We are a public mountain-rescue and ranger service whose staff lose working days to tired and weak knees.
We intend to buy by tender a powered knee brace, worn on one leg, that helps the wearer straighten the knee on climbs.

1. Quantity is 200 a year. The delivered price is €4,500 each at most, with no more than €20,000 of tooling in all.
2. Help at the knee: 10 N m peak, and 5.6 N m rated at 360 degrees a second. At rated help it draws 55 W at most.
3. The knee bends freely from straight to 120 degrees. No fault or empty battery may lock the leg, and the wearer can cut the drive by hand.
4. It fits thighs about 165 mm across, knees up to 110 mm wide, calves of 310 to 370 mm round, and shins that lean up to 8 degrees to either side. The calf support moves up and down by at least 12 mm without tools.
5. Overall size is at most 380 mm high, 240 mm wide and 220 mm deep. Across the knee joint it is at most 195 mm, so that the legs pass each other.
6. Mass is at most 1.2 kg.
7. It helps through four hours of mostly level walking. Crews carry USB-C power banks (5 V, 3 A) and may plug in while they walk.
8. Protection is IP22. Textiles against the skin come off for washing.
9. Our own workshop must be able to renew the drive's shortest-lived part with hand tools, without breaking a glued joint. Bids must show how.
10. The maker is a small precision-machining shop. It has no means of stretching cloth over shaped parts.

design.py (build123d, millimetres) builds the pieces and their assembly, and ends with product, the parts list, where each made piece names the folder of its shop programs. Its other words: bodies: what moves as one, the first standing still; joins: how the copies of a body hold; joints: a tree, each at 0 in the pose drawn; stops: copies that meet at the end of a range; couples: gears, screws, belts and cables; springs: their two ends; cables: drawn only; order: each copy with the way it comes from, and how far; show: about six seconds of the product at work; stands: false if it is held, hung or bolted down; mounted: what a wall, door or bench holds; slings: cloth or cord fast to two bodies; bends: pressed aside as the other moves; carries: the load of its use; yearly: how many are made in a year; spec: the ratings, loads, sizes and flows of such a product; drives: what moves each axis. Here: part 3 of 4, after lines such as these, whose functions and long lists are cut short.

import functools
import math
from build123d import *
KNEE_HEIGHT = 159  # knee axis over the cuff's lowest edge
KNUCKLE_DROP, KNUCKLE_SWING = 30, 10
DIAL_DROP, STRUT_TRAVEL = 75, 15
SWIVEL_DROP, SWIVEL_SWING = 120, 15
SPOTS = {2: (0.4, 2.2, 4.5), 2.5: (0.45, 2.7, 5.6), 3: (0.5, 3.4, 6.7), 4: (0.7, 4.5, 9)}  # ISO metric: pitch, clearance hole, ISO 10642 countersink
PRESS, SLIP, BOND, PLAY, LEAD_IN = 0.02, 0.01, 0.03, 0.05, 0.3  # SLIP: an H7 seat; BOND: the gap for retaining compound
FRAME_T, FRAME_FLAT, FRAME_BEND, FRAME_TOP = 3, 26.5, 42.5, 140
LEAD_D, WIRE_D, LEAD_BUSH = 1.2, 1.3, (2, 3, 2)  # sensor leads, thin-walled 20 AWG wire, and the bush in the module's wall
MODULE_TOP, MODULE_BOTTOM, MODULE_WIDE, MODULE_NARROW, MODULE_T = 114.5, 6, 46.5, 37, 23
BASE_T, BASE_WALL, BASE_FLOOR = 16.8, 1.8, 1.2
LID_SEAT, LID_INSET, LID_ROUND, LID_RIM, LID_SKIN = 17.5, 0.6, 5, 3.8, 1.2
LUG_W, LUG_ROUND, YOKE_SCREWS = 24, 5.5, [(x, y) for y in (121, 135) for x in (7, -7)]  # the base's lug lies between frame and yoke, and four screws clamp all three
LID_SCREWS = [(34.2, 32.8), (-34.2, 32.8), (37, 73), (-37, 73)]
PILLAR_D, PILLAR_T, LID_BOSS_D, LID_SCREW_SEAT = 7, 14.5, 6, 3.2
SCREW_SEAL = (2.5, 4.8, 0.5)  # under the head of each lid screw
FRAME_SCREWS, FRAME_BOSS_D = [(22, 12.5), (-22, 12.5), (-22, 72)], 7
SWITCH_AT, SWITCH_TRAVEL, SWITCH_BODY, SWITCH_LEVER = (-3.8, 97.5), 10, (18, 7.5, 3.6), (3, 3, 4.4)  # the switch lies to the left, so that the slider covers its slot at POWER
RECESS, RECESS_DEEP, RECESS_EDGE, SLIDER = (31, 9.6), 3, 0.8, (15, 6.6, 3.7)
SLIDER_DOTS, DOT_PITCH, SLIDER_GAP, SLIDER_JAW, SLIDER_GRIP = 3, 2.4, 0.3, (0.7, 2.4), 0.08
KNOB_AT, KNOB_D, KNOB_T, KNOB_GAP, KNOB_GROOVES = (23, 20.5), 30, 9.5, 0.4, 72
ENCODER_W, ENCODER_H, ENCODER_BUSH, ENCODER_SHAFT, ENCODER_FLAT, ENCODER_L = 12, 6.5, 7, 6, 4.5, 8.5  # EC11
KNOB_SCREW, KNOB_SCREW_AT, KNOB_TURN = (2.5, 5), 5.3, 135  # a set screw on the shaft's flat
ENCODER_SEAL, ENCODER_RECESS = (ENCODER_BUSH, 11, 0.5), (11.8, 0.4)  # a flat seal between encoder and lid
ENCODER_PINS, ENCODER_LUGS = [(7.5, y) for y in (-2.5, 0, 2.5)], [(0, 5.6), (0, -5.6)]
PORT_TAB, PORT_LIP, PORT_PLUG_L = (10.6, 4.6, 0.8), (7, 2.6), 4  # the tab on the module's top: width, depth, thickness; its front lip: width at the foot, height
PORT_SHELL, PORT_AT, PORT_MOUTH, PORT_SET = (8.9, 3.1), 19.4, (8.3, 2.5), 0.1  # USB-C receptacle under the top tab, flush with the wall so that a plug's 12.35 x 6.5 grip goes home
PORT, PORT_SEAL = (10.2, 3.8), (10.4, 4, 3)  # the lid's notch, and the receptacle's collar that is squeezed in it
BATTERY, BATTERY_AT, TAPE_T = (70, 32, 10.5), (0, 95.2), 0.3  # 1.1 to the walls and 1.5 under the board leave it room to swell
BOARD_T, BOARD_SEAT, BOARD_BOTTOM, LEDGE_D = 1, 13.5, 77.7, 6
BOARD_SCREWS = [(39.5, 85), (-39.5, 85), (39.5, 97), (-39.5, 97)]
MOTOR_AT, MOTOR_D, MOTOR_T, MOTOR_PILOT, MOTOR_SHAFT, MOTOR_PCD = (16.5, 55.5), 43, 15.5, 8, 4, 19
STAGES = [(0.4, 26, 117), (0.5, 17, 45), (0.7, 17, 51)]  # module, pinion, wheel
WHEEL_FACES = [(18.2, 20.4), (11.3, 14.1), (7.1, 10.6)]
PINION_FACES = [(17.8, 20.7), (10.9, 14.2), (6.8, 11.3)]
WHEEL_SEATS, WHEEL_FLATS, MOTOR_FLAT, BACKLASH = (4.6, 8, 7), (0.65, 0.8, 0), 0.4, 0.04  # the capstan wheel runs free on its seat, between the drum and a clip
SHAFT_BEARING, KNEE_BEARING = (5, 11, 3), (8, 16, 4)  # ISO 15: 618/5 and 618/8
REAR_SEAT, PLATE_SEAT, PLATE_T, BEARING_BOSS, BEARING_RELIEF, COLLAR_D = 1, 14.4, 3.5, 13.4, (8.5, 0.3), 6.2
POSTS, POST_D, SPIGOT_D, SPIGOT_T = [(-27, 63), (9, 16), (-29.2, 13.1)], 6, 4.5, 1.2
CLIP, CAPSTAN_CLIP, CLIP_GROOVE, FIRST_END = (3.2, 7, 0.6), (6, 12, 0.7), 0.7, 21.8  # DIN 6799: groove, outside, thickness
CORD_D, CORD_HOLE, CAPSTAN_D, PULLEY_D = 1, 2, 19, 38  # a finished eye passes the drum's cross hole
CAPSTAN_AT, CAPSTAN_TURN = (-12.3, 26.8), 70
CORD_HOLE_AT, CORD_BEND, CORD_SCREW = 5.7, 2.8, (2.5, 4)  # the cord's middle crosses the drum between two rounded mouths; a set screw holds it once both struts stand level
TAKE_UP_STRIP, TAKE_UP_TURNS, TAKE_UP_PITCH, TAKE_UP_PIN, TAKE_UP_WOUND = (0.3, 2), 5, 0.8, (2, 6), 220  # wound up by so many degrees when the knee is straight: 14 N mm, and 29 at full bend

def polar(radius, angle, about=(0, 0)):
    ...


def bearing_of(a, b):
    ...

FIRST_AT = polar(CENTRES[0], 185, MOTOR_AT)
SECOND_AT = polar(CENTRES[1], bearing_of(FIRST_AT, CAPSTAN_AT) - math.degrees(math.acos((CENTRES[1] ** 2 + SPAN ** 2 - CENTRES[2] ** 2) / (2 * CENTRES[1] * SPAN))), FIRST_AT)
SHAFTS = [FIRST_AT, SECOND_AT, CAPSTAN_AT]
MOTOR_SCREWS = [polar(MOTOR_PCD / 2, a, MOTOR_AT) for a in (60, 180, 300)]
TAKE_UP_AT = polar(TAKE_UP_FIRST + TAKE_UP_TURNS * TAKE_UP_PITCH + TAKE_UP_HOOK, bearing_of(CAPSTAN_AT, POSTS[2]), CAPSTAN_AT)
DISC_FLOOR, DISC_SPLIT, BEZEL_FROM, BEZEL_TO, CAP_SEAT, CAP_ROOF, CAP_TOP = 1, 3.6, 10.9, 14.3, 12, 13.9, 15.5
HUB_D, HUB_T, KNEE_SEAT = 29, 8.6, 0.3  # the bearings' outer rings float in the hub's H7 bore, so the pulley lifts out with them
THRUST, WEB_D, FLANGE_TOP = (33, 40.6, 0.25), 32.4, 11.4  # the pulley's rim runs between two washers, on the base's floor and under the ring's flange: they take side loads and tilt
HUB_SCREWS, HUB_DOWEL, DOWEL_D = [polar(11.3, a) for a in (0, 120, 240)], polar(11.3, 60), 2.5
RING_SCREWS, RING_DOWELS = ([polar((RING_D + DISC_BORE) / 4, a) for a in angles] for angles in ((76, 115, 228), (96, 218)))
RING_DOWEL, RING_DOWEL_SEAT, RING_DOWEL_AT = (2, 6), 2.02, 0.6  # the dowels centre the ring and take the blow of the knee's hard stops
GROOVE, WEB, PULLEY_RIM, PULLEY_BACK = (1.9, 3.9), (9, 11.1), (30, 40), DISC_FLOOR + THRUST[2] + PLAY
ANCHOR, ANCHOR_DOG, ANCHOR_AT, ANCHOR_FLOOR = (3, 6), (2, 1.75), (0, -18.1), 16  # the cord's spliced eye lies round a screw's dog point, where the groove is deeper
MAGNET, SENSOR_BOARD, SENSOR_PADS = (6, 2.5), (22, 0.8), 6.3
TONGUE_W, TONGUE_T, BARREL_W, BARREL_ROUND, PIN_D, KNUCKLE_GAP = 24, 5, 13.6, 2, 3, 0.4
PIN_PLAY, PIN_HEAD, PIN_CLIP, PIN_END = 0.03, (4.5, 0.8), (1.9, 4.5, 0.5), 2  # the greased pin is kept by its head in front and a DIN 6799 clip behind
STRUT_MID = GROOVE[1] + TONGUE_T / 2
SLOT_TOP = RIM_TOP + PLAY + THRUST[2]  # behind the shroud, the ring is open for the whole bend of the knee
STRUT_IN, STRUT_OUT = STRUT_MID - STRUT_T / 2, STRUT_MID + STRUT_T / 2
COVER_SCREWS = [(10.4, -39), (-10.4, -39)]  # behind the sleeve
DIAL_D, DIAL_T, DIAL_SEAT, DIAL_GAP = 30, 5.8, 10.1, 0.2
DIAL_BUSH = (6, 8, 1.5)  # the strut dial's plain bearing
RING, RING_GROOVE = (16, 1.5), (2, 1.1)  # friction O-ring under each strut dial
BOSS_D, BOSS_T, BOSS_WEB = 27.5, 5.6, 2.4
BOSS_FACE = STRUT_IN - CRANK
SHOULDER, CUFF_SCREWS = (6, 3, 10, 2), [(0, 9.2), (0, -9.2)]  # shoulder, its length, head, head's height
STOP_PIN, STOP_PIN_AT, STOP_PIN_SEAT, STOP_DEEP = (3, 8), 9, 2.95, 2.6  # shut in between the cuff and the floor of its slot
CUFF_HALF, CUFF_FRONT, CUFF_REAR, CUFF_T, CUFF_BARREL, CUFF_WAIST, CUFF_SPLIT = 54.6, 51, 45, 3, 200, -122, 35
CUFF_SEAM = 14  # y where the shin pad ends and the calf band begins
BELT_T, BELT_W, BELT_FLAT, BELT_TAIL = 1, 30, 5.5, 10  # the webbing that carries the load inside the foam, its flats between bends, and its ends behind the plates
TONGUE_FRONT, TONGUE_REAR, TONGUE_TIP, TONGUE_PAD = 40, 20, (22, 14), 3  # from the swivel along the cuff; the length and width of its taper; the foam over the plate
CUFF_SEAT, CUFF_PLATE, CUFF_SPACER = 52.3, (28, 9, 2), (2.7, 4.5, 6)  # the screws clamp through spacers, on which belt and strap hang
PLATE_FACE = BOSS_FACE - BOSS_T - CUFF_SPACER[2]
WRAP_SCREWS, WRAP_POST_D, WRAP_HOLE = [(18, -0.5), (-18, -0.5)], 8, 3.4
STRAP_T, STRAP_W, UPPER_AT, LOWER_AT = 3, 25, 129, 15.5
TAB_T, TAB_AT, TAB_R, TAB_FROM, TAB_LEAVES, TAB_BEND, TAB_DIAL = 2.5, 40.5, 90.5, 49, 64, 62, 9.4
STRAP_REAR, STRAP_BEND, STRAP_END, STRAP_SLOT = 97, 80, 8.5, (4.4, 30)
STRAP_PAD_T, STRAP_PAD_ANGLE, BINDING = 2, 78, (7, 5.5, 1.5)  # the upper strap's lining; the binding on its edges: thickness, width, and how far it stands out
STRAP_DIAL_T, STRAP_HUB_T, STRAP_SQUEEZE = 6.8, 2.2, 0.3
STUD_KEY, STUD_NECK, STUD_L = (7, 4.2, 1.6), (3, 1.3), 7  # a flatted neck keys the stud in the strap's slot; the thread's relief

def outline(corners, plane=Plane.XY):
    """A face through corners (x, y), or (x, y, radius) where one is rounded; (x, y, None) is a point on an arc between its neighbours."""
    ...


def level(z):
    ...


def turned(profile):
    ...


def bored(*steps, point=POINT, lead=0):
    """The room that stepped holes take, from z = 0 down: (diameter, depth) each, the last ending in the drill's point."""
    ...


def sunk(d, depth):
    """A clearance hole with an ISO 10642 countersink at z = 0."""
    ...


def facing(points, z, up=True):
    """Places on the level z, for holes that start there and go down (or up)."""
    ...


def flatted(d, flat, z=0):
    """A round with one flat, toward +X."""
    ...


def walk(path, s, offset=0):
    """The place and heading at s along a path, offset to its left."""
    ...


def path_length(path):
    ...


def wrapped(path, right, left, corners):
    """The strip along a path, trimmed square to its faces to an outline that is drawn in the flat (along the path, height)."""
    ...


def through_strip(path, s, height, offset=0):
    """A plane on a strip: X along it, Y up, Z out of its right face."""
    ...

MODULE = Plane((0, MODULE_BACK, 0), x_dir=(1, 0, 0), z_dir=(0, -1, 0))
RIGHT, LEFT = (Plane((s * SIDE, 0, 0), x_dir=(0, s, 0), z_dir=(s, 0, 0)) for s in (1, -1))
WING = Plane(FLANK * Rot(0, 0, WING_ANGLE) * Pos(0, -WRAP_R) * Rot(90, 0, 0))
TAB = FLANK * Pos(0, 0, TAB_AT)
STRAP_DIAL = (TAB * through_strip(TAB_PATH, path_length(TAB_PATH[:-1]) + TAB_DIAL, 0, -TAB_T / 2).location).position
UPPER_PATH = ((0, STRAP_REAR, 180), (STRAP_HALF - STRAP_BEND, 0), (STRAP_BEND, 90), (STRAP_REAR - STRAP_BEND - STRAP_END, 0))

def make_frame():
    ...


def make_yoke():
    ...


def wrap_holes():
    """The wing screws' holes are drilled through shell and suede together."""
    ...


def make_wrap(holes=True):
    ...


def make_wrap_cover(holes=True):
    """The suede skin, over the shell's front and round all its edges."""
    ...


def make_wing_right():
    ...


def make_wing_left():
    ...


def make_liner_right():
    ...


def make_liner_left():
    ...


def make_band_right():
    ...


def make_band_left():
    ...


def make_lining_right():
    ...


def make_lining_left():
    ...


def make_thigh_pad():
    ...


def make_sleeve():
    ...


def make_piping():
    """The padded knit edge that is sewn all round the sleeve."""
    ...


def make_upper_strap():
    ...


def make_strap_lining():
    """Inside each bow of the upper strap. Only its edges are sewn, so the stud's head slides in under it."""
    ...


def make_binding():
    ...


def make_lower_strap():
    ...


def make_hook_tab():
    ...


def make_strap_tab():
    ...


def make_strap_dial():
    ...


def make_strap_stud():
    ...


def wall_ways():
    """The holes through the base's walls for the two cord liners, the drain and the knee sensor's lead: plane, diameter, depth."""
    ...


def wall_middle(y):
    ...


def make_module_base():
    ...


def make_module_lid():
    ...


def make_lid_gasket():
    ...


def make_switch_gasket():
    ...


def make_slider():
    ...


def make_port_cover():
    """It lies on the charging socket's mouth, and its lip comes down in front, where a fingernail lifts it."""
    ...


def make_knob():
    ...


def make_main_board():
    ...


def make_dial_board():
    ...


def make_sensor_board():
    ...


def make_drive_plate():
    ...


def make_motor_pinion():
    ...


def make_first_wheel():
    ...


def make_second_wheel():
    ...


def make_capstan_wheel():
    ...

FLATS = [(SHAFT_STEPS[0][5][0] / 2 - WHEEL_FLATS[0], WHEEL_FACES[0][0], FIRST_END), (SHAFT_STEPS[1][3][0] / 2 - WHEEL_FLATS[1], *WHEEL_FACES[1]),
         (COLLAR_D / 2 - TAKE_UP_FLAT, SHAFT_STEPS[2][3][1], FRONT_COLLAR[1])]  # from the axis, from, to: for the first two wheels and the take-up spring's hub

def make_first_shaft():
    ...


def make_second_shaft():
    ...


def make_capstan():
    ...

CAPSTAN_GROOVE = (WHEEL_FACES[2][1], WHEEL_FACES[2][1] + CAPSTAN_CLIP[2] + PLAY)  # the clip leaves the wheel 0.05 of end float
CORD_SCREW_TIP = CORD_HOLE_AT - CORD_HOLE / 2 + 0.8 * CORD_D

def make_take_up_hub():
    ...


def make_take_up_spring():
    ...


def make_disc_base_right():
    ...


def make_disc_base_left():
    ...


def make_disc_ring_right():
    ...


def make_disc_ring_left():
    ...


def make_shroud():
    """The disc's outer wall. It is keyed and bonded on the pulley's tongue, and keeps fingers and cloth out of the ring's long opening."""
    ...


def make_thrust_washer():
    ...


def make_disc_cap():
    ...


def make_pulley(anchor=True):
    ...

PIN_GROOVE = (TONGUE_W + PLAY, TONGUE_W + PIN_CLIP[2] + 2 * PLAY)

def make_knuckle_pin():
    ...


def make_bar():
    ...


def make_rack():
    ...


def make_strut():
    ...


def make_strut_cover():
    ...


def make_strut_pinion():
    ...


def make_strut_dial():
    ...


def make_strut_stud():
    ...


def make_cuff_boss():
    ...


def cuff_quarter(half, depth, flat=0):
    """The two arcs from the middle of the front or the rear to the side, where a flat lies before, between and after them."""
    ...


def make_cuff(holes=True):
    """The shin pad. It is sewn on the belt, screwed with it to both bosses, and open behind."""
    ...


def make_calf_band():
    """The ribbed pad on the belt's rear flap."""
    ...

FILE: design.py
def belt_laps(inset, narrower=0):
    """Two laps inside the cuff's waist, from the right side backward, and how far along them the sides lie: left, right, left."""
    flat = (BELT_FLAT, 0)
    rear, front = (cuff_quarter(CUFF_HALF - inset - narrower, depth - inset + narrower, BELT_FLAT) for depth in (CUFF_REAR, CUFF_FRONT))
    lap = [step for wide, tight in (rear, front) for step in (flat, tight, flat, wide, flat, wide, flat, tight)]
    path = ((CUFF_HALF - inset - narrower, -BELT_FLAT / 2, 90), *lap, *lap)
    return path, [path_length(path[:1 + 8 * k]) + BELT_FLAT / 2 for k in (1, 2, 3)]


def stretch_of(path, start, end):
    steps = []
    for k, (size, angle) in enumerate(path[1:], 1):
        length = min(end, path_length(path[:k + 1])) - max(start, path_length(path[:k]))
        if length > 0:
            steps.append((size, math.degrees(length / size)) if angle else (length, 0))
    return walk(path, start), *steps


def belt_blank():
    """The loop-faced belt hangs on both bosses and goes on from the right one as a flap round the calf: path, outline, and where the bosses lie along it."""
    path, (left, right, again) = belt_laps(CUFF_T + BELT_T / 2)
    start, length = left - BELT_TAIL, again - left + BELT_TAIL - CUFF_SEAM
    edge = [(s, side * BELT_W / 2, 3) for s, side in ((0.5, -1), (length - 0.5, -1), (length - 0.5, 1), (0.5, 1))]
    return stretch_of(path, start, start + length), edge, [left - start, right - start]


def tongue_blank(inset, behind=None, narrower=0):
    """A tongue that ends so far behind the left boss, or goes on round the calf as the strap: path, outline, and where the boss lies along it."""
    path, (left, *_) = belt_laps(inset, narrower)
    start = left - behind if behind else BELT_TAIL + BELT_FLAT / 2
    tip = left + TONGUE_FRONT - start
    half = [(0.5, BELT_W / 2, 5), (tip - TONGUE_TIP[0], BELT_W / 2, 30), (tip - 0.5, TONGUE_TIP[1] / 2, 4)]
    return stretch_of(path, start, start + tip), half + [(s, -z, r) for s, z, r in half[::-1]], [left - start]


# The belt's flap closes on the hook-faced strap, which hangs on the left boss. It peels off to open the cuff, and lets out by 90 with 30 x 30 still holding: calves of 295 to 385.
BELT, CALF_STRAP, DOUBLER = belt_blank(), tongue_blank(CUFF_T + 1.5 * BELT_T), tongue_blank(CUFF_T + 1.5 * BELT_T, BELT_TAIL)
PLATE_PAD = *tongue_blank(CUFF_T + 2 * BELT_T + TONGUE_PAD / 2, TONGUE_REAR, narrower=1)[:2], []


def belt_part(path, edge, bosses, thickness=BELT_T):
    with BuildPart() as belt:
        add(wrapped(path, -thickness / 2, thickness / 2, edge))
        for s in bosses:
            with Locations(through_strip(path, s, 0)), Locations(*CUFF_SCREWS):
                Cylinder(CUFF_SPACER[1] / 2, 3 * thickness, mode=Mode.SUBTRACT)
    return belt.part


def make_cuff_belt():
    return belt_part(*BELT)


def make_calf_strap():
    return belt_part(*CALF_STRAP)


def make_cuff_doubler():
    return belt_part(*DOUBLER)  # it doubles the belt at the right boss, as the strap does at the left


def make_plate_pad():
    return belt_part(*PLATE_PAD, TONGUE_PAD)


def make_cuff_plate():
    length, width, thickness = CUFF_PLATE
    with BuildPart() as plate:
        with BuildSketch():
            SlotOverall(length, width, rotation=90)
        extrude(amount=thickness)
        with Locations(*facing(CUFF_SCREWS, thickness)):
            add(sunk(2.5, thickness), mode=Mode.SUBTRACT)
    return plate.part


# ---- Bought parts
def socket(key, z, deep):
    return Solid.extrude(outline([polar(key / math.sqrt(3), 60 * k) for k in range(6)], level(z)), (0, 0, -deep))


def make_screw(standard, d, length):
    key = {2: 1.5, 2.5: 2, 3: 2.5}[d] if standard == "ISO4762" else {2: 1.3, 2.5: 1.5, 3: 2}[d]
    head = {"ISO4762": [(d / 2, 0), ({2: 1.9, 2.5: 2.25}.get(d), 0), ({2: 1.9, 2.5: 2.25}.get(d), d, 0.2), (0, d)],
            "ISO10642": [(d / 2, (d - SPOTS[d][2]) / 2), (SPOTS[d][2] / 2, 0), (0, 0)],
            "ISO7380": [(d / 2, 0), (0.95 * d, 0), (0.95 * d, 0.25), (0.72 * d, 0.4 * d, None), (0.4 * d, 0.55 * d), (0, 0.55 * d)]}[standard]
    with BuildPart() as screw:
        add(turned([(0, -length), (d / 2 - 0.25, -length), (d / 2, 0.25 - length), *head]))
        add(socket(key, head[-1][1], 0.4 * d), mode=Mode.SUBTRACT)
    return screw.part


def make_set_screw(d, length, dog=None):
    tip = [(dog[0] / 2, -length), (dog[0] / 2, dog[1] - length), (d / 2, dog[1] + 0.3 - length)] if dog else [(d / 2 - 0.3, -length), (d / 2, 0.3 - length)]
    with BuildPart() as screw:
        add(turned([(0, -length), *tip, (d / 2, 0), (0, 0)]))
        add(socket({2.5: 1.3, 3: 1.5}[d], 0, 1.95), mode=Mode.SUBTRACT)
    return screw.part


def make_clip(groove, outside, thickness):
    with BuildPart() as clip:
        with BuildSketch():
            Circle(outside / 2)
            Circle(groove / 2, mode=Mode.SUBTRACT)
            Rectangle(outside, 0.84 * groove, align=(Align.MIN, Align.CENTER), mode=Mode.SUBTRACT)
        extrude(amount=thickness)
    return clip.part


def make_ring(bore, outside, length, z=0, edge=0):
    with BuildPart() as ring:
        add(turned([(bore / 2, z, edge), (outside / 2, z, edge), (outside / 2, z + length, edge), (bore / 2, z + length, edge)]))
    return ring.part


def make_races(bore, outside, width):
    """A ball bearing's inner and outer ring; the bore is at the middle of its ISO 492 tolerance."""
    shoulder = bore + 0.32 * (outside - bore)
    with BuildPart() as outer:
        add(make_ring(outside - 0.32 * (outside - bore), outside, width, edge=0.15))
        add(make_ring(shoulder + 0.06, outside, width - 0.6, 0.3))
    return make_ring(bore - 0.004, shoulder, width, edge=0.2), outer.part


def make_pin(d, length):
    with BuildPart() as pin:
        Cylinder(d / 2, length, align=(Align.CENTER, Align.CENTER, Align.MIN))
        chamfer(pin.edges().filter_by(GeomType.CIRCLE), min(0.1 * d, 0.2))
    return pin.part


def make_friction_ring():
    with BuildPart() as ring:
        Torus(sum(RING) / 2, RING[1] / 2)
    return ring.part


def make_shoulder_screw():
    d, length, head, height = SHOULDER
    with BuildPart() as screw:
        add(turned([(0, -length - 5), (1.7, -length - 5), (2, -length - 4.7), (2, -length), (d / 2, -length), (d / 2, 0), (head / 2, 0), (head / 2, height, 0.3), (0, height)]))
        add(socket(3, height, 2), mode=Mode.SUBTRACT)
    return screw.part


def make_motor_stator():
    with BuildPart() as stator:
        add(turned([(0, -BASE_FLOOR), ((MOTOR_PILOT - PLAY) / 2, -BASE_FLOOR), ((MOTOR_PILOT - PLAY) / 2, 0), (MOTOR_D / 2, 0), (MOTOR_D / 2, 2.5), (18.5, 2.5), (18.5, MOTOR_T - 2), (MOTOR_SHAFT / 2 + 0.03, MOTOR_T - 2),
                    (MOTOR_SHAFT / 2 + 0.03, 1), (0, 1)]))
        with Locations(*facing([(x - MOTOR_AT[0], y - MOTOR_AT[1]) for x, y in MOTOR_SCREWS], 0, up=False)):
            add(bored((3, 4.6), point=180), mode=Mode.SUBTRACT)
    return stator.part


def make_motor_rotor():
    low, high = (z - BASE_FLOOR for z in PINION_FACES[0])
    with BuildPart() as rotor:
        add(turned([(0, 1.05), (MOTOR_SHAFT / 2, 1.05), (MOTOR_SHAFT / 2, MOTOR_T - 1.95), (4, MOTOR_T - 1.95), (4, MOTOR_T - 1.4), (19, MOTOR_T - 1.4), (19, 3), (MOTOR_D / 2, 3), (MOTOR_D / 2, MOTOR_T, 1), (4, MOTOR_T), (4, low),
                    (MOTOR_SHAFT / 2, low), (MOTOR_SHAFT / 2, high), (0, high)]))
        with Locations((MOTOR_SHAFT / 2 - MOTOR_FLAT, 0, low)):
            Box(1, MOTOR_SHAFT, high - low, align=(Align.MIN, Align.CENTER, Align.MIN), mode=Mode.SUBTRACT)
        with Locations((0, 0, MOTOR_T)), PolarLocations(12, 6):
            Hole(3.5, 2)
    return rotor.part


def make_block(length, width, height, corner=0):
    with BuildPart() as block:
        Box(length, width, height, align=(Align.CENTER, Align.CENTER, Align.MIN))
        if corner:
            fillet(block.edges().filter_by(Axis.X), corner)
    return block.part


def make_switch_body():
    length, width, height = SWITCH_BODY
    with BuildPart() as body:
        add(make_block(*SWITCH_BODY))
        with Locations((0, 0, height)):
            Box(SWITCH_LEVER[0] + SWITCH_TRAVEL, SWITCH_LEVER[1] + 0.1, 2, mode=Mode.SUBTRACT)
            with Locations((0, 0, -1.5)):
                Box(SWITCH_LEVER[0] + SWITCH_TRAVEL + 2.2, width - 1, 1.1, mode=Mode.SUBTRACT)
    return body.part


def make_switch_lever():
    with BuildPart() as lever:
        with Locations((0, 0, SWITCH_BODY[2] - 1.5)):
            Box(SWITCH_LEVER[0] + 2, SWITCH_BODY[1] - 1.1, 1)
            Box(*SWITCH_LEVER[:2], SWITCH_LEVER[2] + 1.7, align=(Align.CENTER, Align.CENTER, Align.MIN))
    return lever.part


def make_charge_socket():
    rise = PORT_AT - BOARD_SEAT - BOARD_T
    with BuildPart() as usb:
        with BuildSketch(Plane.XZ):
            with Locations((0, rise)):
                SlotOverall(*PORT_SHELL)
                SlotOverall(*PORT_MOUTH, mode=Mode.SUBTRACT)
                Rectangle(6.7, 0.7)
        extrude(amount=8.1)
        with Locations((0, -8.6, 0)):
            Box(PORT_SHELL[0], 1, rise + 1.5, align=(Align.CENTER, Align.CENTER, Align.MIN))
        with Locations((0, -6.1, 0)):
            Box(7, 5, rise - 1.4, align=(Align.CENTER, Align.CENTER, Align.MIN))
    return usb.part


def make_socket_seal():
    with BuildPart() as seal:
        with BuildSketch():
            Rectangle(*PORT_SEAL[:2])
            SlotOverall(*PORT_SHELL, mode=Mode.SUBTRACT)
        extrude(amount=-PORT_SEAL[2])
    return seal.part


def make_port_plug():
    with BuildPart() as plug:  # squeezed into the USB-C receptacle
        with BuildSketch():
            SlotOverall(PORT_MOUTH[0] + 0.2, PORT_MOUTH[1] + 0.2)
        extrude(amount=-PORT_PLUG_L)
        with BuildSketch(level(-0.5)):
            Rectangle(6.9, 1)
        extrude(amount=-PORT_PLUG_L, mode=Mode.SUBTRACT)
    return plug.part


def make_encoder_body():
    down = (Align.CENTER, Align.CENTER, Align.MAX)
    with BuildPart() as body:
        Box(ENCODER_W, ENCODER_W, ENCODER_H, align=down)
        chamfer(body.edges().filter_by(Axis.Z), 0.8)
        with Locations(*facing(ENCODER_LUGS, -ENCODER_H)):
            Box(2.1, 0.6, 3, align=down)
        with Locations(*facing(ENCODER_PINS, 1.5 - ENCODER_H)):
            Box(0.4, 0.8, 4.5, align=down)
            Box(2, 0.8, 0.4, align=(Align.MAX, Align.CENTER, Align.MAX))
        Cylinder(ENCODER_BUSH / 2, 5, align=(Align.CENTER, Align.CENTER, Align.MIN))
        with Locations((0, 0, 5)):
            Hole(2.55, 8)
    return body.part


def make_encoder_shaft():
    with BuildPart() as shaft:
        add(turned([(0, -2.95), (2.5, -2.95), (2.5, 5.5), (0, 5.5)]))
        extrude(flatted(ENCODER_SHAFT, ENCODER_SHAFT - ENCODER_FLAT, 5.5), ENCODER_L - 5.5)
    return shaft.part


def make_panel_nut():
    with BuildPart() as nut:
        add(socket(10, 2, 2))
        Hole(ENCODER_BUSH / 2)
    return nut.part


# ---- Places
UP = Pos(0, 0, KNEE_HEIGHT)
ON_MODULE, SIDES = UP * MODULE.location, [UP * RIGHT.location, UP * LEFT.location]
FLIP = Rot(180, 0, 0)


def meshed(turn, at, teeth, other, other_teeth):
    """The turn of the gear at other, so that it meshes with the one at at."""
    line = bearing_of(at, other)
    return line + 180 + ((line - turn) * teeth / 360 % 1 + 0.5) * 360 / other_teeth


TURNS = [CAPSTAN_TURN]  # capstan, second shaft, first shaft, motor
for stage, at, other in zip(STAGES[::-1], SHAFTS[::-1], [SECOND_AT, FIRST_AT, MOTOR_AT]):
    TURNS.append(meshed(TURNS[-1], at, stage[2], other, stage[1]))
ON_CAPSTAN, ON_SECOND, ON_FIRST, ON_ROTOR = (ON_MODULE * Pos(*at) * Rot(0, 0, turn) for at, turn in zip([*SHAFTS[::-1], MOTOR_AT], TURNS))
ON_ENCODER = ON_MODULE * Pos(*KNOB_AT, MODULE_T - LID_SKIN)
ON_KNOB = ON_ENCODER * Pos(0, 0, LID_SKIN + KNOB_GAP) * Rot(0, 0, KNOB_TURN)
LEAD_WAY = wall_ways()[-1][0]
ON_SWITCH = ON_MODULE * Pos(*SWITCH_AT, BOARD_SEAT + BOARD_T)
STRAP_DIALS = [UP * Plane((s * STRAP_DIAL.X, STRAP_DIAL.Y, STRAP_DIAL.Z), x_dir=(0, s, 0), z_dir=(s, 0, 0)).location for s in (1, -1)]
ON_BELT = UP * Pos(0, 0, -SWIVEL_DROP)
ON_PINS = [side * Location((-s * TONGUE_W / 2, -KNUCKLE_DROP, STRUT_MID), (0, s * 90, 0)) for side, s in zip(SIDES, (1, -1))]
ON_TAKE_UP = ON_CAPSTAN * Pos(0, 0, FLATS[2][1])
ON_BOWS = [UP * Pos(side * UPPER_PATH[1][0], STRAP_REAR - STRAP_BEND, UPPER_AT) * Rot(0, 90 - 90 * side, 0) * Rot(180, 0, 0) for side in (1, -1)]  # the upper strap's two bows, from the rear forward


def across(place):
    """The same place on the left side, for a piece that is symmetric about its own XZ plane."""
    p = Plane(place)
    return Plane(*(Vector(-v.X, v.Y, v.Z) for v in (p.origin, p.x_dir, p.z_dir))).location


def both(points, z, up=True):
    """Places in both discs, mirrored."""
    return [side * place for side, s in zip(SIDES, (1, -1)) for place in facing([(s * x, y) for x, y in points], z, up)]


def each(points, z, up=True):
    """The same places on both struts."""
    return [side * place for side in SIDES for place in facing(points, z, up)]


if __name__ == "__main__":
    sunk_m3, sunk_m25, sunk_m2 = make_screw("ISO10642", 3, 8), make_screw("ISO10642", 2.5, 12), make_screw("ISO10642", 2, 6)
    yoke_screw, lid_screw, ring_screw, board_screw = make_screw("ISO10642", 3, 12), make_screw("ISO4762", 2.5, 16), make_screw("ISO4762", 2, 8), make_screw("ISO4762", 2, 5)
    button_screw, plate_screw = make_screw("ISO7380", 3, 6), make_screw("ISO10642", 2.5, 8)
    ring_dowel, anchor, shroud = make_pin(*RING_DOWEL), make_set_screw(*ANCHOR, ANCHOR_DOG), make_shroud()
    strap_lining, binding = make_strap_lining(), make_binding()
    (shaft_in, shaft_out), (knee_in, knee_out) = make_races(*SHAFT_BEARING), make_races(*KNEE_BEARING)
    tab, strap_dial, strap_stud, cap, pulley, bar, rack = make_strap_tab(), make_strap_dial(), make_strap_stud(), make_disc_cap(), make_pulley(), make_bar(), make_rack()
    strut, cover, pinion, dial, stud, boss, plate = make_strut(), make_strut_cover(), make_strut_pinion(), make_strut_dial(), make_strut_stud(), make_cuff_boss(), make_cuff_plate()
    insert, dowel, knuckle_pin, stop_pin, friction_ring = make_ring(3, 4, 6, -6), make_pin(DOWEL_D, 6), make_knuckle_pin(), make_pin(*STOP_PIN), make_friction_ring()
    dial_bush, thrust_washer, knuckle_clip, plate_pad = make_ring(DIAL_BUSH[0], DIAL_BUSH[1] + 2 * PRESS, DIAL_BUSH[2]), make_thrust_washer(), make_clip(*PIN_CLIP), make_plate_pad()
    washer, wave_washer, spacer, shoulder_screw, screw_seal = make_ring(3.2, 9, 0.8), make_ring(6.4, 12, 0.5), make_ring(*CUFF_SPACER), make_shoulder_screw(), make_ring(*SCREW_SEAL)
    dial_axis, swivel_axis, cuff_holes = [(0, -DIAL_DROP)], [(0, -SWIVEL_DROP)], [(x, y - SWIVEL_DROP) for x, y in CUFF_SCREWS]
    assembly = Compound(children=[
        UP * make_frame(),  # Frame-1
        UP * make_wrap(),  # Thigh wrap-1
        UP * make_wrap_cover(),  # Wrap cover-1
        UP * make_yoke(),  # Yoke-1
        *[ON_MODULE * place * yoke_screw for place in facing(YOKE_SCREWS, -FRAME_T, up=False)],  # Yoke screw
        UP * WING.location * make_wing_right(),  # Right wing-1
        UP * across(WING.location) * Rot(0, 0, 180) * make_wing_left(),  # Left wing-1
        *[UP * place * sunk_m25 for place in wrap_holes()],  # Wing screw
        *[ON_MODULE * place * insert for place in facing(WRAP_SCREWS, 0, up=False)],  # Wrap insert
        *[ON_MODULE * place * sunk_m3 for place in facing(FRAME_SCREWS + MOTOR_SCREWS + WRAP_SCREWS, -FRAME_T, up=False)],  # Frame screw
        UP * make_band_right(),  # Right band-1
        UP * make_band_left(),  # Left band-1
        UP * make_liner_right(),  # Right liner-1
        UP * make_liner_left(),  # Left liner-1
        UP * make_sleeve(),  # Mesh sleeve-1
        UP * make_piping(),  # Sleeve piping-1
        UP * make_thigh_pad(),  # Thigh pad-1
        UP * WING.location * make_lining_right(),  # Right lining-1
        UP * across(WING.location) * Rot(0, 0, 180) * make_lining_left(),  # Left lining-1
        *[UP * place * tab for place in (TAB, across(TAB * Rot(180, 0, 0)))],  # Strap tab
        UP * Pos(0, 0, UPPER_AT) * make_upper_strap(),  # Upper strap-1
        *[place * strap_lining for place in ON_BOWS],  # Strap lining
        *[place * edge * Pos(0, 0, STRAP_W / 2) * binding for place in ON_BOWS for edge in (Pos(), Rot(0, 180, -STRAP_PAD_ANGLE))],  # Strap binding
        UP * Pos(0, 0, LOWER_AT) * make_lower_strap(),  # Lower strap-1
        UP * Pos(0, 0, LOWER_AT) * make_hook_tab(),  # Hook tab-1
        *[place * strap_dial for place in STRAP_DIALS],  # Strap dial
        *[place * Pos(0, 0, STRAP_SQUEEZE - TAB_T - STRAP_T) * strap_stud for place in STRAP_DIALS],  # Strap stud
        ON_MODULE * make_module_base(),  # Module base-1
        ON_MODULE * Location((wall_middle(LEAD_WAY.origin.Y), LEAD_WAY.origin.Y, LEAD_WAY.origin.Z), (0, 90, 0)) * make_ring(LEAD_BUSH[0], LEAD_BUSH[1] + 0.2, LEAD_BUSH[2], -LEAD_BUSH[2] / 2),  # Lead bush-1
        ON_MODULE * make_lid_gasket(),  # Lid gasket-1
        ON_MODULE * make_module_lid(),  # Module lid-1

        *[ON_MODULE * place * lid_screw for place in facing(LID_SCREWS, LID_SCREW_SEAT - SCREW_SEAL[2], up=False)],  # Lid screw
        *[ON_MODULE * place * screw_seal for place in facing(LID_SCREWS, LID_SCREW_SEAT, up=False)],  # Screw seal
        ON_MODULE * Pos(*MOTOR_AT, BASE_FLOOR) * make_motor_stator(),  # Motor stator-1
        ON_ROTOR * Pos(0, 0, BASE_FLOOR) * make_motor_rotor(),  # Motor rotor-1
        ON_ROTOR * Pos(0, 0, PINION_FACES[0][0]) * make_motor_pinion(),  # Motor pinion-1
        ON_FIRST * make_first_shaft(),  # First shaft-1
        ON_FIRST * Pos(0, 0, WHEEL_FACES[0][0]) * make_first_wheel(),  # First wheel-1
        ON_FIRST * Pos(0, 0, WHEEL_FACES[0][1] + PLAY) * make_clip(*CLIP),  # Wheel clip-1
        ON_SECOND * make_second_shaft(),  # Second shaft-1
        ON_SECOND * Pos(0, 0, WHEEL_FACES[1][0]) * make_second_wheel(),  # Second wheel-1
        ON_CAPSTAN * make_capstan(),  # Capstan-1
        ON_CAPSTAN * Pos(0, 0, WHEEL_FACES[2][0]) * make_capstan_wheel(),  # Capstan wheel-1
        ON_CAPSTAN * Pos(0, 0, CAPSTAN_GROOVE[0] + PLAY) * make_clip(*CAPSTAN_CLIP),  # Capstan clip-1
        ON_CAPSTAN * Pos(0, 0, CORD_SCREW_TIP + CORD_SCREW[1]) * make_set_screw(*CORD_SCREW),  # Cord screw-1
        ON_TAKE_UP * make_take_up_hub(),  # Take-up hub-1
        ON_TAKE_UP * make_take_up_spring(),  # Take-up spring-1
        ON_MODULE * Pos(*TAKE_UP_AT, PLATE_SEAT + PLATE_T - TAKE_UP_PIN[1]) * ring_dowel,  # Take-up pin-1
        *[ON_MODULE * place * shaft_in for place in facing(SHAFTS, REAR_SEAT)],  # Rear bearing inner
        *[ON_MODULE * place * shaft_out for place in facing(SHAFTS, REAR_SEAT)],  # Rear bearing outer
        *[ON_MODULE * place * shaft_in for place in facing(SHAFTS, PLATE_SEAT)],  # Front bearing inner
        *[ON_MODULE * place * shaft_out for place in facing(SHAFTS, PLATE_SEAT)],  # Front bearing outer
        ON_MODULE * Pos(0, 0, PLATE_SEAT) * make_drive_plate(),  # Drive plate-1
        *[ON_MODULE * place * plate_screw for place in facing(POSTS, PLATE_SEAT + PLATE_T)],  # Plate screw
        ON_MODULE * Pos(*BATTERY_AT, BASE_FLOOR) * make_block(BATTERY[0] - 10, BATTERY[1] - 8, TAPE_T),  # Battery tape-1
        ON_MODULE * Pos(*BATTERY_AT, BASE_FLOOR + TAPE_T) * make_block(*BATTERY, 2),  # Battery-1
        ON_MODULE * Pos(0, 0, BOARD_SEAT) * make_main_board(),  # Main board-1
        *[ON_MODULE * place * board_screw for place in facing(BOARD_SCREWS, BOARD_SEAT + BOARD_T)],  # Board screw
        ON_SWITCH * make_switch_body(),  # Switch body-1
        ON_SWITCH * Pos(-SWITCH_TRAVEL / 2, 0) * make_switch_lever(),  # Switch lever-1
        ON_SWITCH * Pos(0, 0, SWITCH_BODY[2]) * make_switch_gasket(),  # Switch gasket-1
        ON_MODULE * Pos(-SWITCH_TRAVEL / 2, SWITCH_AT[1], MODULE_T - RECESS_DEEP + SLIDER_GAP) * make_slider(),  # Slider-1
        ON_MODULE * Pos(0, MODULE_TOP - PORT_SET, BOARD_SEAT + BOARD_T) * make_charge_socket(),  # Charge socket-1
        ON_MODULE * Location((0, MODULE_TOP - LID_INSET, PORT_AT), (-90, 0, 0)) * make_socket_seal(),  # Socket seal-1
        ON_MODULE * Location((0, MODULE_TOP - PORT_SET, PORT_AT), (-90, 0, 0)) * make_port_plug(),  # Port plug-1
        ON_MODULE * Pos(0, MODULE_TOP - PORT_SET, PORT_AT + PORT_SEAL[1] / 2 + PLAY + PORT_TAB[2]) * make_port_cover(),  # Port cover-1
        ON_ENCODER * make_encoder_body(),  # Encoder body-1
        ON_ENCODER * make_ring(*ENCODER_SEAL),  # Encoder seal-1
        ON_ENCODER * Rot(0, 0, KNOB_TURN) * make_encoder_shaft(),  # Encoder shaft-1
        ON_ENCODER * Pos(0, 0, LID_SKIN) * make_panel_nut(),  # Encoder nut-1
        ON_ENCODER * Pos(0, 0, -ENCODER_H - BOARD_T) * make_dial_board(),  # Dial board-1
        ON_KNOB * make_knob(),  # Assist knob-1
        ON_KNOB * Location((ENCODER_FLAT - ENCODER_SHAFT / 2 + KNOB_SCREW[1], 0, KNOB_SCREW_AT), (0, 90, 0)) * make_set_screw(*KNOB_SCREW),  # Knob screw-1
        SIDES[0] * make_disc_base_right(),  # Right disc base-1
        SIDES[1] * make_disc_base_left(),  # Left disc base-1
        SIDES[0] * make_disc_ring_right(),  # Right disc ring-1
        SIDES[1] * make_disc_ring_left(),  # Left disc ring-1
        *[side * cap for side in SIDES],  # Disc cap
        *[place * sunk_m3 for place in both(HUB_SCREWS, -FRAME_T, up=False)],  # Hub screw
        *[place * dowel for place in both([HUB_DOWEL], -2.6)],  # Hub dowel
        *[place * ring_screw for place in both(RING_SCREWS, 0, up=False)],  # Ring screw
        *[place * ring_dowel for place in both(RING_DOWELS, RING_DOWEL_AT)],  # Ring dowel
        *[side * Pos(0, 0, KNEE_SEAT + k * KNEE_BEARING[2]) * knee_in for side in SIDES for k in (0, 1)],  # Knee bearing inner
        *[side * Pos(0, 0, KNEE_SEAT + k * KNEE_BEARING[2]) * knee_out for side in SIDES for k in (0, 1)],  # Knee bearing outer
        *[side * pulley for side in SIDES],  # Knee pulley
        *[side * shroud for side in SIDES],  # Disc shroud
        *[side * Pos(0, 0, z) * thrust_washer for side in SIDES for z in (DISC_FLOOR, SLOT_TOP - THRUST[2])],  # Thrust washer
        *[place * anchor for place in each([ANCHOR_AT], GROOVE[0] + ANCHOR[1])],  # Cord anchor
        *[side * Pos(0, 0, KNEE_SEAT) * FLIP * washer for side in SIDES],  # Knee washer
        *[side * Pos(0, 0, KNEE_SEAT - 0.8) * FLIP * button_screw for side in SIDES],  # Knee screw
        SIDES[0] * Pos(0, 0, WEB[1] - MAGNET[1]) * make_pin(*MAGNET),  # Knee magnet-1
        SIDES[0] * Pos(0, 0, CAP_ROOF) * FLIP * make_sensor_board(),  # Sensor board-1
        *[place * knuckle_pin for place in ON_PINS],  # Knuckle pin
        *[place * Pos(0, 0, PIN_GROOVE[0] + PLAY / 2) * knuckle_clip for place in ON_PINS],  # Knuckle clip
        *[side * bar for side in SIDES],  # Rack bar
        *[side * rack for side in SIDES],  # Rack
        *[side * strut for side in SIDES],  # Strut
        *[side * cover for side in SIDES],  # Strut cover
        *[place * sunk_m2 for place in each(COVER_SCREWS, STRUT_IN, up=False)],  # Cover screw
        *[place * dial_bush for place in each(dial_axis, DIAL_SEAT - DIAL_BUSH[2])],  # Dial bush
        *[place * pinion for place in each(dial_axis, 0)],  # Strut pinion
        *[place * dial for place in each(dial_axis, DIAL_SEAT + DIAL_GAP)],  # Strut dial
        *[place * stud for place in each(dial_axis, STRUT_IN)],  # Strut stud
        *[place * friction_ring for place in each(dial_axis, DIAL_SEAT + (DIAL_GAP + RING_GROOVE[1]) / 2)],  # Friction ring
        *[place * stop_pin for place in each([(STOP_PIN_AT, -SWIVEL_DROP)], BOSS_FACE - BOSS_T)],  # Stop pin
        *[place * boss for place in each(swivel_axis, BOSS_FACE)],  # Cuff boss
        *[place * wave_washer for place in each(swivel_axis, BOSS_FACE - BOSS_WEB - 0.05, up=False)],  # Wave washer
        *[place * shoulder_screw for place in each(swivel_axis, BOSS_FACE - SHOULDER[1], up=False)],  # Swivel screw
        UP * make_cuff(),  # Calf cuff-1
        UP * make_calf_band(),  # Calf band-1
        ON_BELT * make_cuff_belt(),  # Cuff belt-1
        ON_BELT * make_calf_strap(),  # Calf strap-1
        ON_BELT * Rot(0, 180, 0) * make_cuff_doubler(),  # Cuff doubler-1
        *[place * spacer for place in each(cuff_holes, PLATE_FACE)],  # Cuff spacer
        *[place * plate for place in each(swivel_axis, PLATE_FACE, up=False)],  # Cuff plate
        *[place * sunk_m25 for place in each(cuff_holes, PLATE_FACE - CUFF_PLATE[2], up=False)],  # Cuff screw
        *[ON_BELT * Rot(0, turn, 0) * plate_pad for turn in (180, 0)],  # Plate pad
    ])


# ---- Product
def made(material, finish, folder):
    return {"folder": folder, "material": material, "finish": finish}


def bought(name, material, finish, grams, **more):
    return {"bought": name, "material": material, "finish": finish, "grams": grams, **more}


def thread(male, d, start, end, pitch=None):
    return {"male": male, "d": d, "pitch": pitch or SPOTS[d][0], "from": list(start), "to": list(end)}


def at(place, x=0, y=0, z=0):
    return [round(v, 3) for v in (place * Pos(x, y, z)).position]


def copies(name, *numbers):
    return [f"{name}-{n}" for n in numbers]


def put(names, way, travel=40):
    return {"put": names, "from": list(way), "travel": travel}


def races(k):
    """Both bearings of a shaft are pushed on by their inner rings."""
    return [put([f"{end} bearing inner-{k}", f"{end} bearing outer-{k}"], way) for end, way in (("Rear", BACK), ("Front", FRONT))]


AL, HARD_AL, GEAR_STEEL, PINION_STEEL = "aluminium 6061-T6", "aluminium 7075-T6", "alloy steel 42CrMo4", "case-hardening steel 16MnCr5"
SATIN, WEBBING, KNIT, LINING, MESH = "aluminium", "#2b2b2d fabric", "#b8b8b6 fabric", "#8c8d8f fabric", "#a4b39a fabric"
MOTOR = "flat brushless outrunner motor 43 x 15.5, 14.8 V, 330 KV, 0.45 ohm, 0.105 N m at 3.6 A rated, 0.19 N m at 6.5 A peak, Hall sensors and thermistor"
SHAFT_RACE = "open ball bearing 618/5, 5 x 11 x 3, clearance C3, greased, static rating 280 N"
SWITCH, ENCODER, KNEE_RACE = "sealed slide switch SPDT 18 x 7.5, IP67, 10 mm travel, 30 V 0.5 A, surface mount", "rotary encoder 11 mm with sealed shaft, 20 detents, 20 pulses, shaft 8.5", "shielded ball bearing 618/8-2Z, 8 x 16 x 4, chrome steel, static rating 590 N"
FRONT, BACK, OUT = (0, -1, 0), (0, 1, 0), [(1, 0, 0), (-1, 0, 0)]
RATIO = PULLEY_D / CAPSTAN_D * math.prod(b / a for _, a, b in STAGES)
MOTOR_RATED, EFFICIENCY, PEAK = 0.105, 0.75, 10  # N m at the motor; three meshes, bearings and liners; peak assistance in N m
STRAP_PULL = 308  # N in the upper strap at peak, at worst
KNEE_SPEED = 360  # degrees a second at rated torque, and 410 with no load: a walking knee swings at about 350

pieces = {
    "Frame": made(HARD_AL, "black anodised", "frame"), "Yoke": made(HARD_AL, "black anodised", "yoke"),
    # The wrap is a moulded shell. Its linings are pressed from knit-faced foam. No machine here draws cloth round its edges, so the suede is a self-bonding skin with a suede grain, pressed over the shell
    "Thigh wrap": made("PC", "#8c8d8f plastic", "thigh_wrap"), "Wrap cover": made("silicone", "#1d4030 fabric", "wrap_cover"),
    "Right lining": made("foam", LINING, "right_lining"), "Left lining": made("foam", LINING, "left_lining"),
    "Right wing": made(AL, SATIN, "right_wing"), "Left wing": made(AL, SATIN, "left_wing"),
    "Right band": made("resin", "#2b2b2d plastic", "right_band"), "Left band": made("resin", "#2b2b2d plastic", "left_band"),
    "Right liner": made("stainless steel 316", "stainless steel", "right_liner"), "Left liner": made("stainless steel 316", "stainless steel", "left_liner"),
    "Mesh sleeve": made("fabric", MESH, "mesh_sleeve"), "Sleeve piping": bought("knit-covered foam piping cord, 5 mm, sold by the metre", "foam", MESH, 3),
    "Strap lining": made("fabric", LINING, "strap_lining"), "Strap binding": bought("padded edge binding for 5 mm, nylon, sold by the metre", "fabric", WEBBING, 0.8),
    "Strap tab": made("fabric", WEBBING, "strap_tab"), "Upper strap": made("fabric", WEBBING, "upper_strap"),
    "Lower strap": made("fabric", WEBBING, "lower_strap"), "Hook tab": made("fabric", WEBBING, "hook_tab"),  # loop-faced elastic on hook tape: 25 each way and a quarter of stretch take knees of 350 to 440
    "Strap dial": {**made(AL, SATIN, "strap_dial"), "threads": [thread(False, 4, (0, 0, -STRAP_HUB_T), (0, 0, 4.9 - STRAP_HUB_T))]},
    "Strap stud": {**made("stainless steel 303", "stainless steel", "strap_stud"), "threads": [thread(True, 4, (0, 0, STUD_KEY[2] + STUD_NECK[1]), (0, 0, STUD_L))]},
    "Module base": made(AL, "#333437 anodised", "module_base"), "Module lid": made(AL, SATIN, "module_lid"),
    "Lid gasket": made("foam", "black rubber", "lid_gasket"), "Switch gasket": made("foam", "black rubber", "switch_gasket"),
    "Slider": made("resin", "#a9abae paint", "slider"), "Assist knob": made(AL, "#a0a2a5 anodised", "assist_knob"),
    "Port cover": made(AL, SATIN, "port_cover"), "Drive plate": made(AL, SATIN, "drive_plate"),
    "Take-up hub": made("stainless steel 303", "stainless steel", "take_up_hub"), "Take-up spring": {**made("spring steel", "steel", "take_up_spring"), "flexible": True},
    "Motor pinion": made(GEAR_STEEL, "steel", "motor_pinion"), "First wheel": made(GEAR_STEEL, "steel", "first_wheel"), "Second wheel": made(GEAR_STEEL, "steel", "second_wheel"),
    "Capstan wheel": made(GEAR_STEEL, "steel", "capstan_wheel"),
    "First shaft": made(PINION_STEEL, "steel", "first_shaft"), "Second shaft": made(PINION_STEEL, "steel", "second_shaft"), "Capstan": made(GEAR_STEEL, "steel", "capstan"),
    "Main board": made("FR4", "green", "main_board"), "Dial board": made("FR4", "green", "dial_board"), "Sensor board": made("FR4", "green", "sensor_board"),
    "Right disc base": made(AL, SATIN, "right_disc_base"), "Left disc base": made(AL, SATIN, "left_disc_base"),
    "Right disc ring": made(AL, SATIN, "right_disc_ring"), "Left disc ring": made(AL, SATIN, "left_disc_ring"),
    "Disc cap": made(AL, SATIN, "disc_cap"), "Disc shroud": made(AL, SATIN, "disc_shroud"), "Knee pulley": made(HARD_AL, "polished aluminium", "knee_pulley"),
    "Thrust washer": made("acetal (POM)", "black plastic", "thrust_washer"), "Knuckle pin": made("stainless steel 420", "stainless steel", "knuckle_pin"),
    "Rack bar": made(HARD_AL, "#a0a2a5 anodised", "rack_bar"), "Rack": made("stainless steel 420", "stainless steel", "rack"),
    "Strut": made(AL, SATIN, "strut"), "Strut cover": made(AL, SATIN, "strut_cover"), "Strut pinion": made("stainless steel 420", "stainless steel", "strut_pinion"),
    "Strut dial": made(AL, SATIN, "strut_dial"), "Strut stud": made("stainless steel 303", "stainless steel", "strut_stud"),
    "Cuff boss": made("acetal (POM)", "black plastic", "cuff_boss"), "Cuff plate": made("aluminium 5052-H32", SATIN, "cuff_plate"),
    "Cuff belt": made("fabric", KNIT, "cuff_belt"), "Calf strap": made("fabric", KNIT, "calf_strap"), "Cuff doubler": made("fabric", KNIT, "cuff_doubler"), "Plate pad": made("foam", KNIT, "plate_pad"),
    "Calf cuff": made("foam", KNIT, "calf_cuff"), "Calf band": made("foam", KNIT, "calf_band"),
    "Thigh pad": made("foam", WEBBING, "thigh_pad"),
    "Motor stator": bought(MOTOR, "aluminium, copper and silicon steel", "black anodised", 42, threads=[thread(False, 3, (x - MOTOR_AT[0], y - MOTOR_AT[1], 0), (x - MOTOR_AT[0], y - MOTOR_AT[1], 4.6)) for x, y in MOTOR_SCREWS]),
    "Motor rotor": bought(MOTOR, "steel with neodymium magnets", "steel", 33),
    "Battery": bought("lithium polymer pack 4S 14.8 V 550 mAh 10 A, with protection board, balancer and thermistor", "foil pouch, lithium polymer", "#2f5fa8 plastic", 56),
    "Battery tape": bought("stretch-release double-sided foam tape 0.3", "foam", "grey", 0.3),
    "Switch body": bought(SWITCH, "zinc steel", "zinc steel", 0.9), "Switch lever": bought(SWITCH, "pom", "black plastic", 0.1),
    "Charge socket": bought("sealed USB-C power receptacle, IPX7, 6 pins, raised 4.9, 20 V 3 A", "stainless steel", "stainless steel", 1),
    "Socket seal": bought("silicone collar for a sealed USB-C receptacle, 10.4 x 4 x 3", "silicone", "#c4c6c8 plastic", 0.06),
    "Screw seal": bought("nylon sealing washer for M2.5, 2.5 x 4.8 x 0.5", "PA6", "white plastic", 0.01),
    "Encoder seal": bought("silicone sealing washer 7 x 11 x 0.5", "silicone", "black rubber", 0.03),
    "Port plug": bought("flush USB-C blanking plug, silicone", "silicone", "black rubber", 0.07),
    "Encoder body": bought(ENCODER, "zinc steel", "zinc steel", 4, threads=[thread(True, ENCODER_BUSH, (0, 0, 0.5), (0, 0, 5), 0.75)]), "Encoder shaft": bought(ENCODER, "aluminium", "black anodised", 0.7),
    "Encoder nut": bought("thin panel nut M7x0.75, hexagon 10, 2 thick, brass", "brass", "nickel", 0.88, threads=[thread(False, ENCODER_BUSH, (0, 0, 0), (0, 0, 2), 0.75)]),
    "Lead bush": bought("silicone cable bush for a 3 mm hole, bore 2, 2 long", "silicone", "black rubber", 0.01),
    **{f"{end} bearing {ring}": bought(SHAFT_RACE, "bearing steel", "steel", grams) for end in ("Rear", "Front") for ring, grams in (("inner", 0.4), ("outer", 0.8))},
    "Wheel clip": {"bought": "DIN6799 3.2"}, "Capstan clip": {"bought": "DIN6799 6"}, "Knuckle clip": {"bought": "DIN6799 1.9"}, "Ring dowel": {"bought": "ISO2338 2x6"}, "Take-up pin": {"bought": "ISO2338 2x6"}, "Cord screw": {"bought": "ISO4026 M2.5x4"},
    "Cord anchor": bought("set screw with dog point ISO 4028 M3x6, 45H", "alloy steel", "zinc steel", 0.2, threads=[thread(True, ANCHOR[0], (0, 0, 0), (0, 0, GROOVE[1] - GROOVE[0] - ANCHOR[1]))]),
    "Knee bearing inner": bought(KNEE_RACE, "bearing steel", "steel", 1.1), "Knee bearing outer": bought(KNEE_RACE, "bearing steel", "steel", 2.1),
    "Knee washer": bought("large or penny washer ISO7093 M3, 9 x 0.8, zinc steel", "mild steel", "zinc steel", 0.35),
    "Dial bush": bought("polymer sleeve bearing 6 x 8 x 1.5", "PA6", "dark grey plastic", 0.05),
    "Cuff spacer": bought("plain aluminium spacer for M2.5, 4.5 x 2.7, 6 long", "aluminium", "aluminium", 0.16),
    "Knee magnet": {"bought": "MAGNET 6x2.5"},  # magnetised across its diameter
    "Swivel screw": bought("low-head shoulder screw 6 x 3, M4, with locking patch", "stainless steel", "stainless steel", 2.2, threads=[thread(True, 4, (0, 0, -SHOULDER[1]), (0, 0, -SHOULDER[1] - 5))]),
    "Wave washer": bought("light wave spring washer 6.4 x 12 x 0.25, 1.1 free, 40 N at 0.55", "stainless spring steel 301", "stainless steel", 0.16),
    "Friction ring": {"bought": "ORING 16x1.5"},
    "Hub dowel": {"bought": "ISO2338 2.5x6"}, "Stop pin": {"bought": "ISO2338 3x8"},
    "Wrap insert": {"bought": "INSERT M3x6"},
    # Screws that go into metal are set with medium threadlocker.
    "Frame screw": {"bought": "ISO10642 M3x8"}, "Plate screw": {"bought": "ISO10642 M2.5x8"}, "Hub screw": {"bought": "ISO10642 M3x8"}, "Yoke screw": {"bought": "ISO10642 M3x12"},
    "Wing screw": {"bought": "ISO10642 M2.5x12"}, "Cover screw": {"bought": "ISO10642 M2x6"}, "Cuff screw": {"bought": "ISO10642 M2.5x12"},
    "Lid screw": {"bought": "ISO4762 M2.5x16"}, "Ring screw": {"bought": "ISO4762 M2x8"}, "Board screw": {"bought": "ISO4762 M2x5"},
    "Knee screw": {"bought": "ISO7380 M3x6"}, "Knob screw": {"bought": "ISO4026 M2.5x5"},
}

bodies = {
    "thigh": ["Frame-1"],
    "rotor": ["Motor rotor-1", "Motor pinion-1"],
    "first shaft": ["First shaft-1", "First wheel-1", "Wheel clip-1", "Rear bearing inner-1", "Front bearing inner-1"],
    "second shaft": ["Second shaft-1", "Second wheel-1", "Rear bearing inner-2", "Front bearing inner-2"],
    "capstan": ["Capstan-1", "Capstan clip-1", "Cord screw-1", "Take-up hub-1", "Rear bearing inner-3", "Front bearing inner-3"],
    "capstan wheel": ["Capstan wheel-1"],
    "slider": ["Switch lever-1", "Slider-1"],
    "knob": ["Encoder shaft-1", "Assist knob-1", "Knob screw-1"],
    "port cover": ["Port cover-1", "Port plug-1"],
}
joins = [["Motor pinion-1", "Motor rotor-1", "glue"], ["Second wheel-1", "Second shaft-1", "glue"], ["Wheel clip-1", "First shaft-1", "snap"],  # flats carry the torque
         ["Capstan clip-1", "Capstan-1", "snap"], ["Lid gasket-1", "Module base-1", "glue"], ["Switch gasket-1", "Switch body-1", "glue"],
         ["Slider-1", "Switch lever-1", "press"],  # it grips by a springy jaw, not all round
         ["Battery tape-1", "Module base-1", "glue"], ["Battery-1", "Battery tape-1", "glue"], ["Sensor board-1", "Disc cap-1", "glue"], ["Knee magnet-1", "Knee pulley-1", "glue"],
         ["Switch body-1", "Main board-1", "solder"], ["Charge socket-1", "Main board-1", "solder"], ["Dial board-1", "Encoder body-1", "solder"],
         ["Thigh pad-1", "Frame-1", "glue"],  # self-adhesive hook tape: pad and sleeve peel off it for washing and bare the screws
         *[[name, "Cuff belt-1", "sew"] for name in ("Calf cuff-1", "Calf band-1", "Cuff doubler-1")],
         *[[name, "Mesh sleeve-1", "sew"] for name in ("Sleeve piping-1", "Thigh pad-1", "Hook tab-1", "Lower strap-1")],
         *[[name, "Upper strap-1", "sew"] for name in copies("Strap lining", 1, 2) + copies("Strap binding", 1, 2, 3, 4)],
         ["Wrap cover-1", "Thigh wrap-1", "overmould"], *[[f"{hand} lining-1", "Thigh wrap-1", "glue"] for hand in ("Right", "Left")],  # hook tape again, as on the cuff plates: loop-backed linings and plate pads peel off it, and bare the cuff's screws
         ["Lead bush-1", "Module base-1", "press"], ["Port plug-1", "Port cover-1", "glue"], ["Take-up pin-1", "Drive plate-1", "glue"],
         *[[name, "Thigh wrap-1", "press"] for name in copies("Wrap insert", 1, 2)]]  # knurled inserts, melted in with a hot tip
for k, shaft in enumerate(("First shaft-1", "Second shaft-1", "Capstan-1"), 1):
    joins += [[f"{end} bearing inner-{k}", shaft, "glue" if (end, shaft) == ("Rear", "Capstan-1") else "press"] for end in ("Rear", "Front")]  # the outer rings slip into base and plate
# The upper strap's length is set too: each strap dial is a nut that draws its keyed, toothed stud into the strap. The strap is soft, so that setting is no joint here
joints = [{"name": name, "type": "hinge", "on": "thigh", "moves": name, "at": at(place, z=10), "axis": FRONT}
          for name, place in (("capstan", ON_CAPSTAN), ("capstan wheel", ON_CAPSTAN), ("second shaft", ON_SECOND), ("first shaft", ON_FIRST), ("rotor", ON_ROTOR))]
joints += [{"name": "power", "type": "slide", "on": "thigh", "moves": "slider", "at": at(ON_SWITCH, z=SWITCH_BODY[2]), "axis": [1, 0, 0], "range": [0, SWITCH_TRAVEL], "holds_by": ["Switch lever-1", "Switch body-1"]},
           {"name": "assist", "type": "hinge", "on": "thigh", "moves": "knob", "at": at(ON_ENCODER), "axis": FRONT, "holds_by": ["Encoder shaft-1", "Encoder body-1"]},
           {"name": "port", "type": "slide", "on": "thigh", "moves": "port cover", "at": at(ON_MODULE, 0, MODULE_TOP, PORT_AT), "axis": [0, 0, 1], "range": [0, 10], "loose": True}]
# The capstan pulls both pulleys, and only toward a straight knee; the wearer bends it. The take-up spring keeps the cord wound, with or without power.
# For the swing of the leg the motor turns the capstan wheel back from the drum's lug. The couples tie cord and lug both ways, as they move under load
couples = [{"follows": "capstan", "drive": "knee", "ratio": -PULLEY_D / CAPSTAN_D, "cable": True},
           {"follows": "left knee", "drive": "capstan", "ratio": -CAPSTAN_D / PULLEY_D, "cable": True},
           {"follows": "capstan wheel", "drive": "capstan", "ratio": 1, "between": ["Capstan wheel-1", "Capstan-1"]},
           {"follows": "second shaft", "drive": "capstan wheel", "ratio": -STAGES[2][2] / STAGES[2][1], "between": ["Second shaft-1", "Capstan wheel-1"]},
           {"follows": "first shaft", "drive": "second shaft", "ratio": -STAGES[1][2] / STAGES[1][1], "between": ["First shaft-1", "Second wheel-1"]},
           {"follows": "rotor", "drive": "first shaft", "ratio": -STAGES[0][2] / STAGES[0][1], "between": ["Motor pinion-1", "First wheel-1"]}]
stops = [{"joint": "power", "at": end, "between": ["Switch lever-1", "Switch body-1"]} for end in (0, SWITCH_TRAVEL)]
disc_steps, strut_steps = [], []
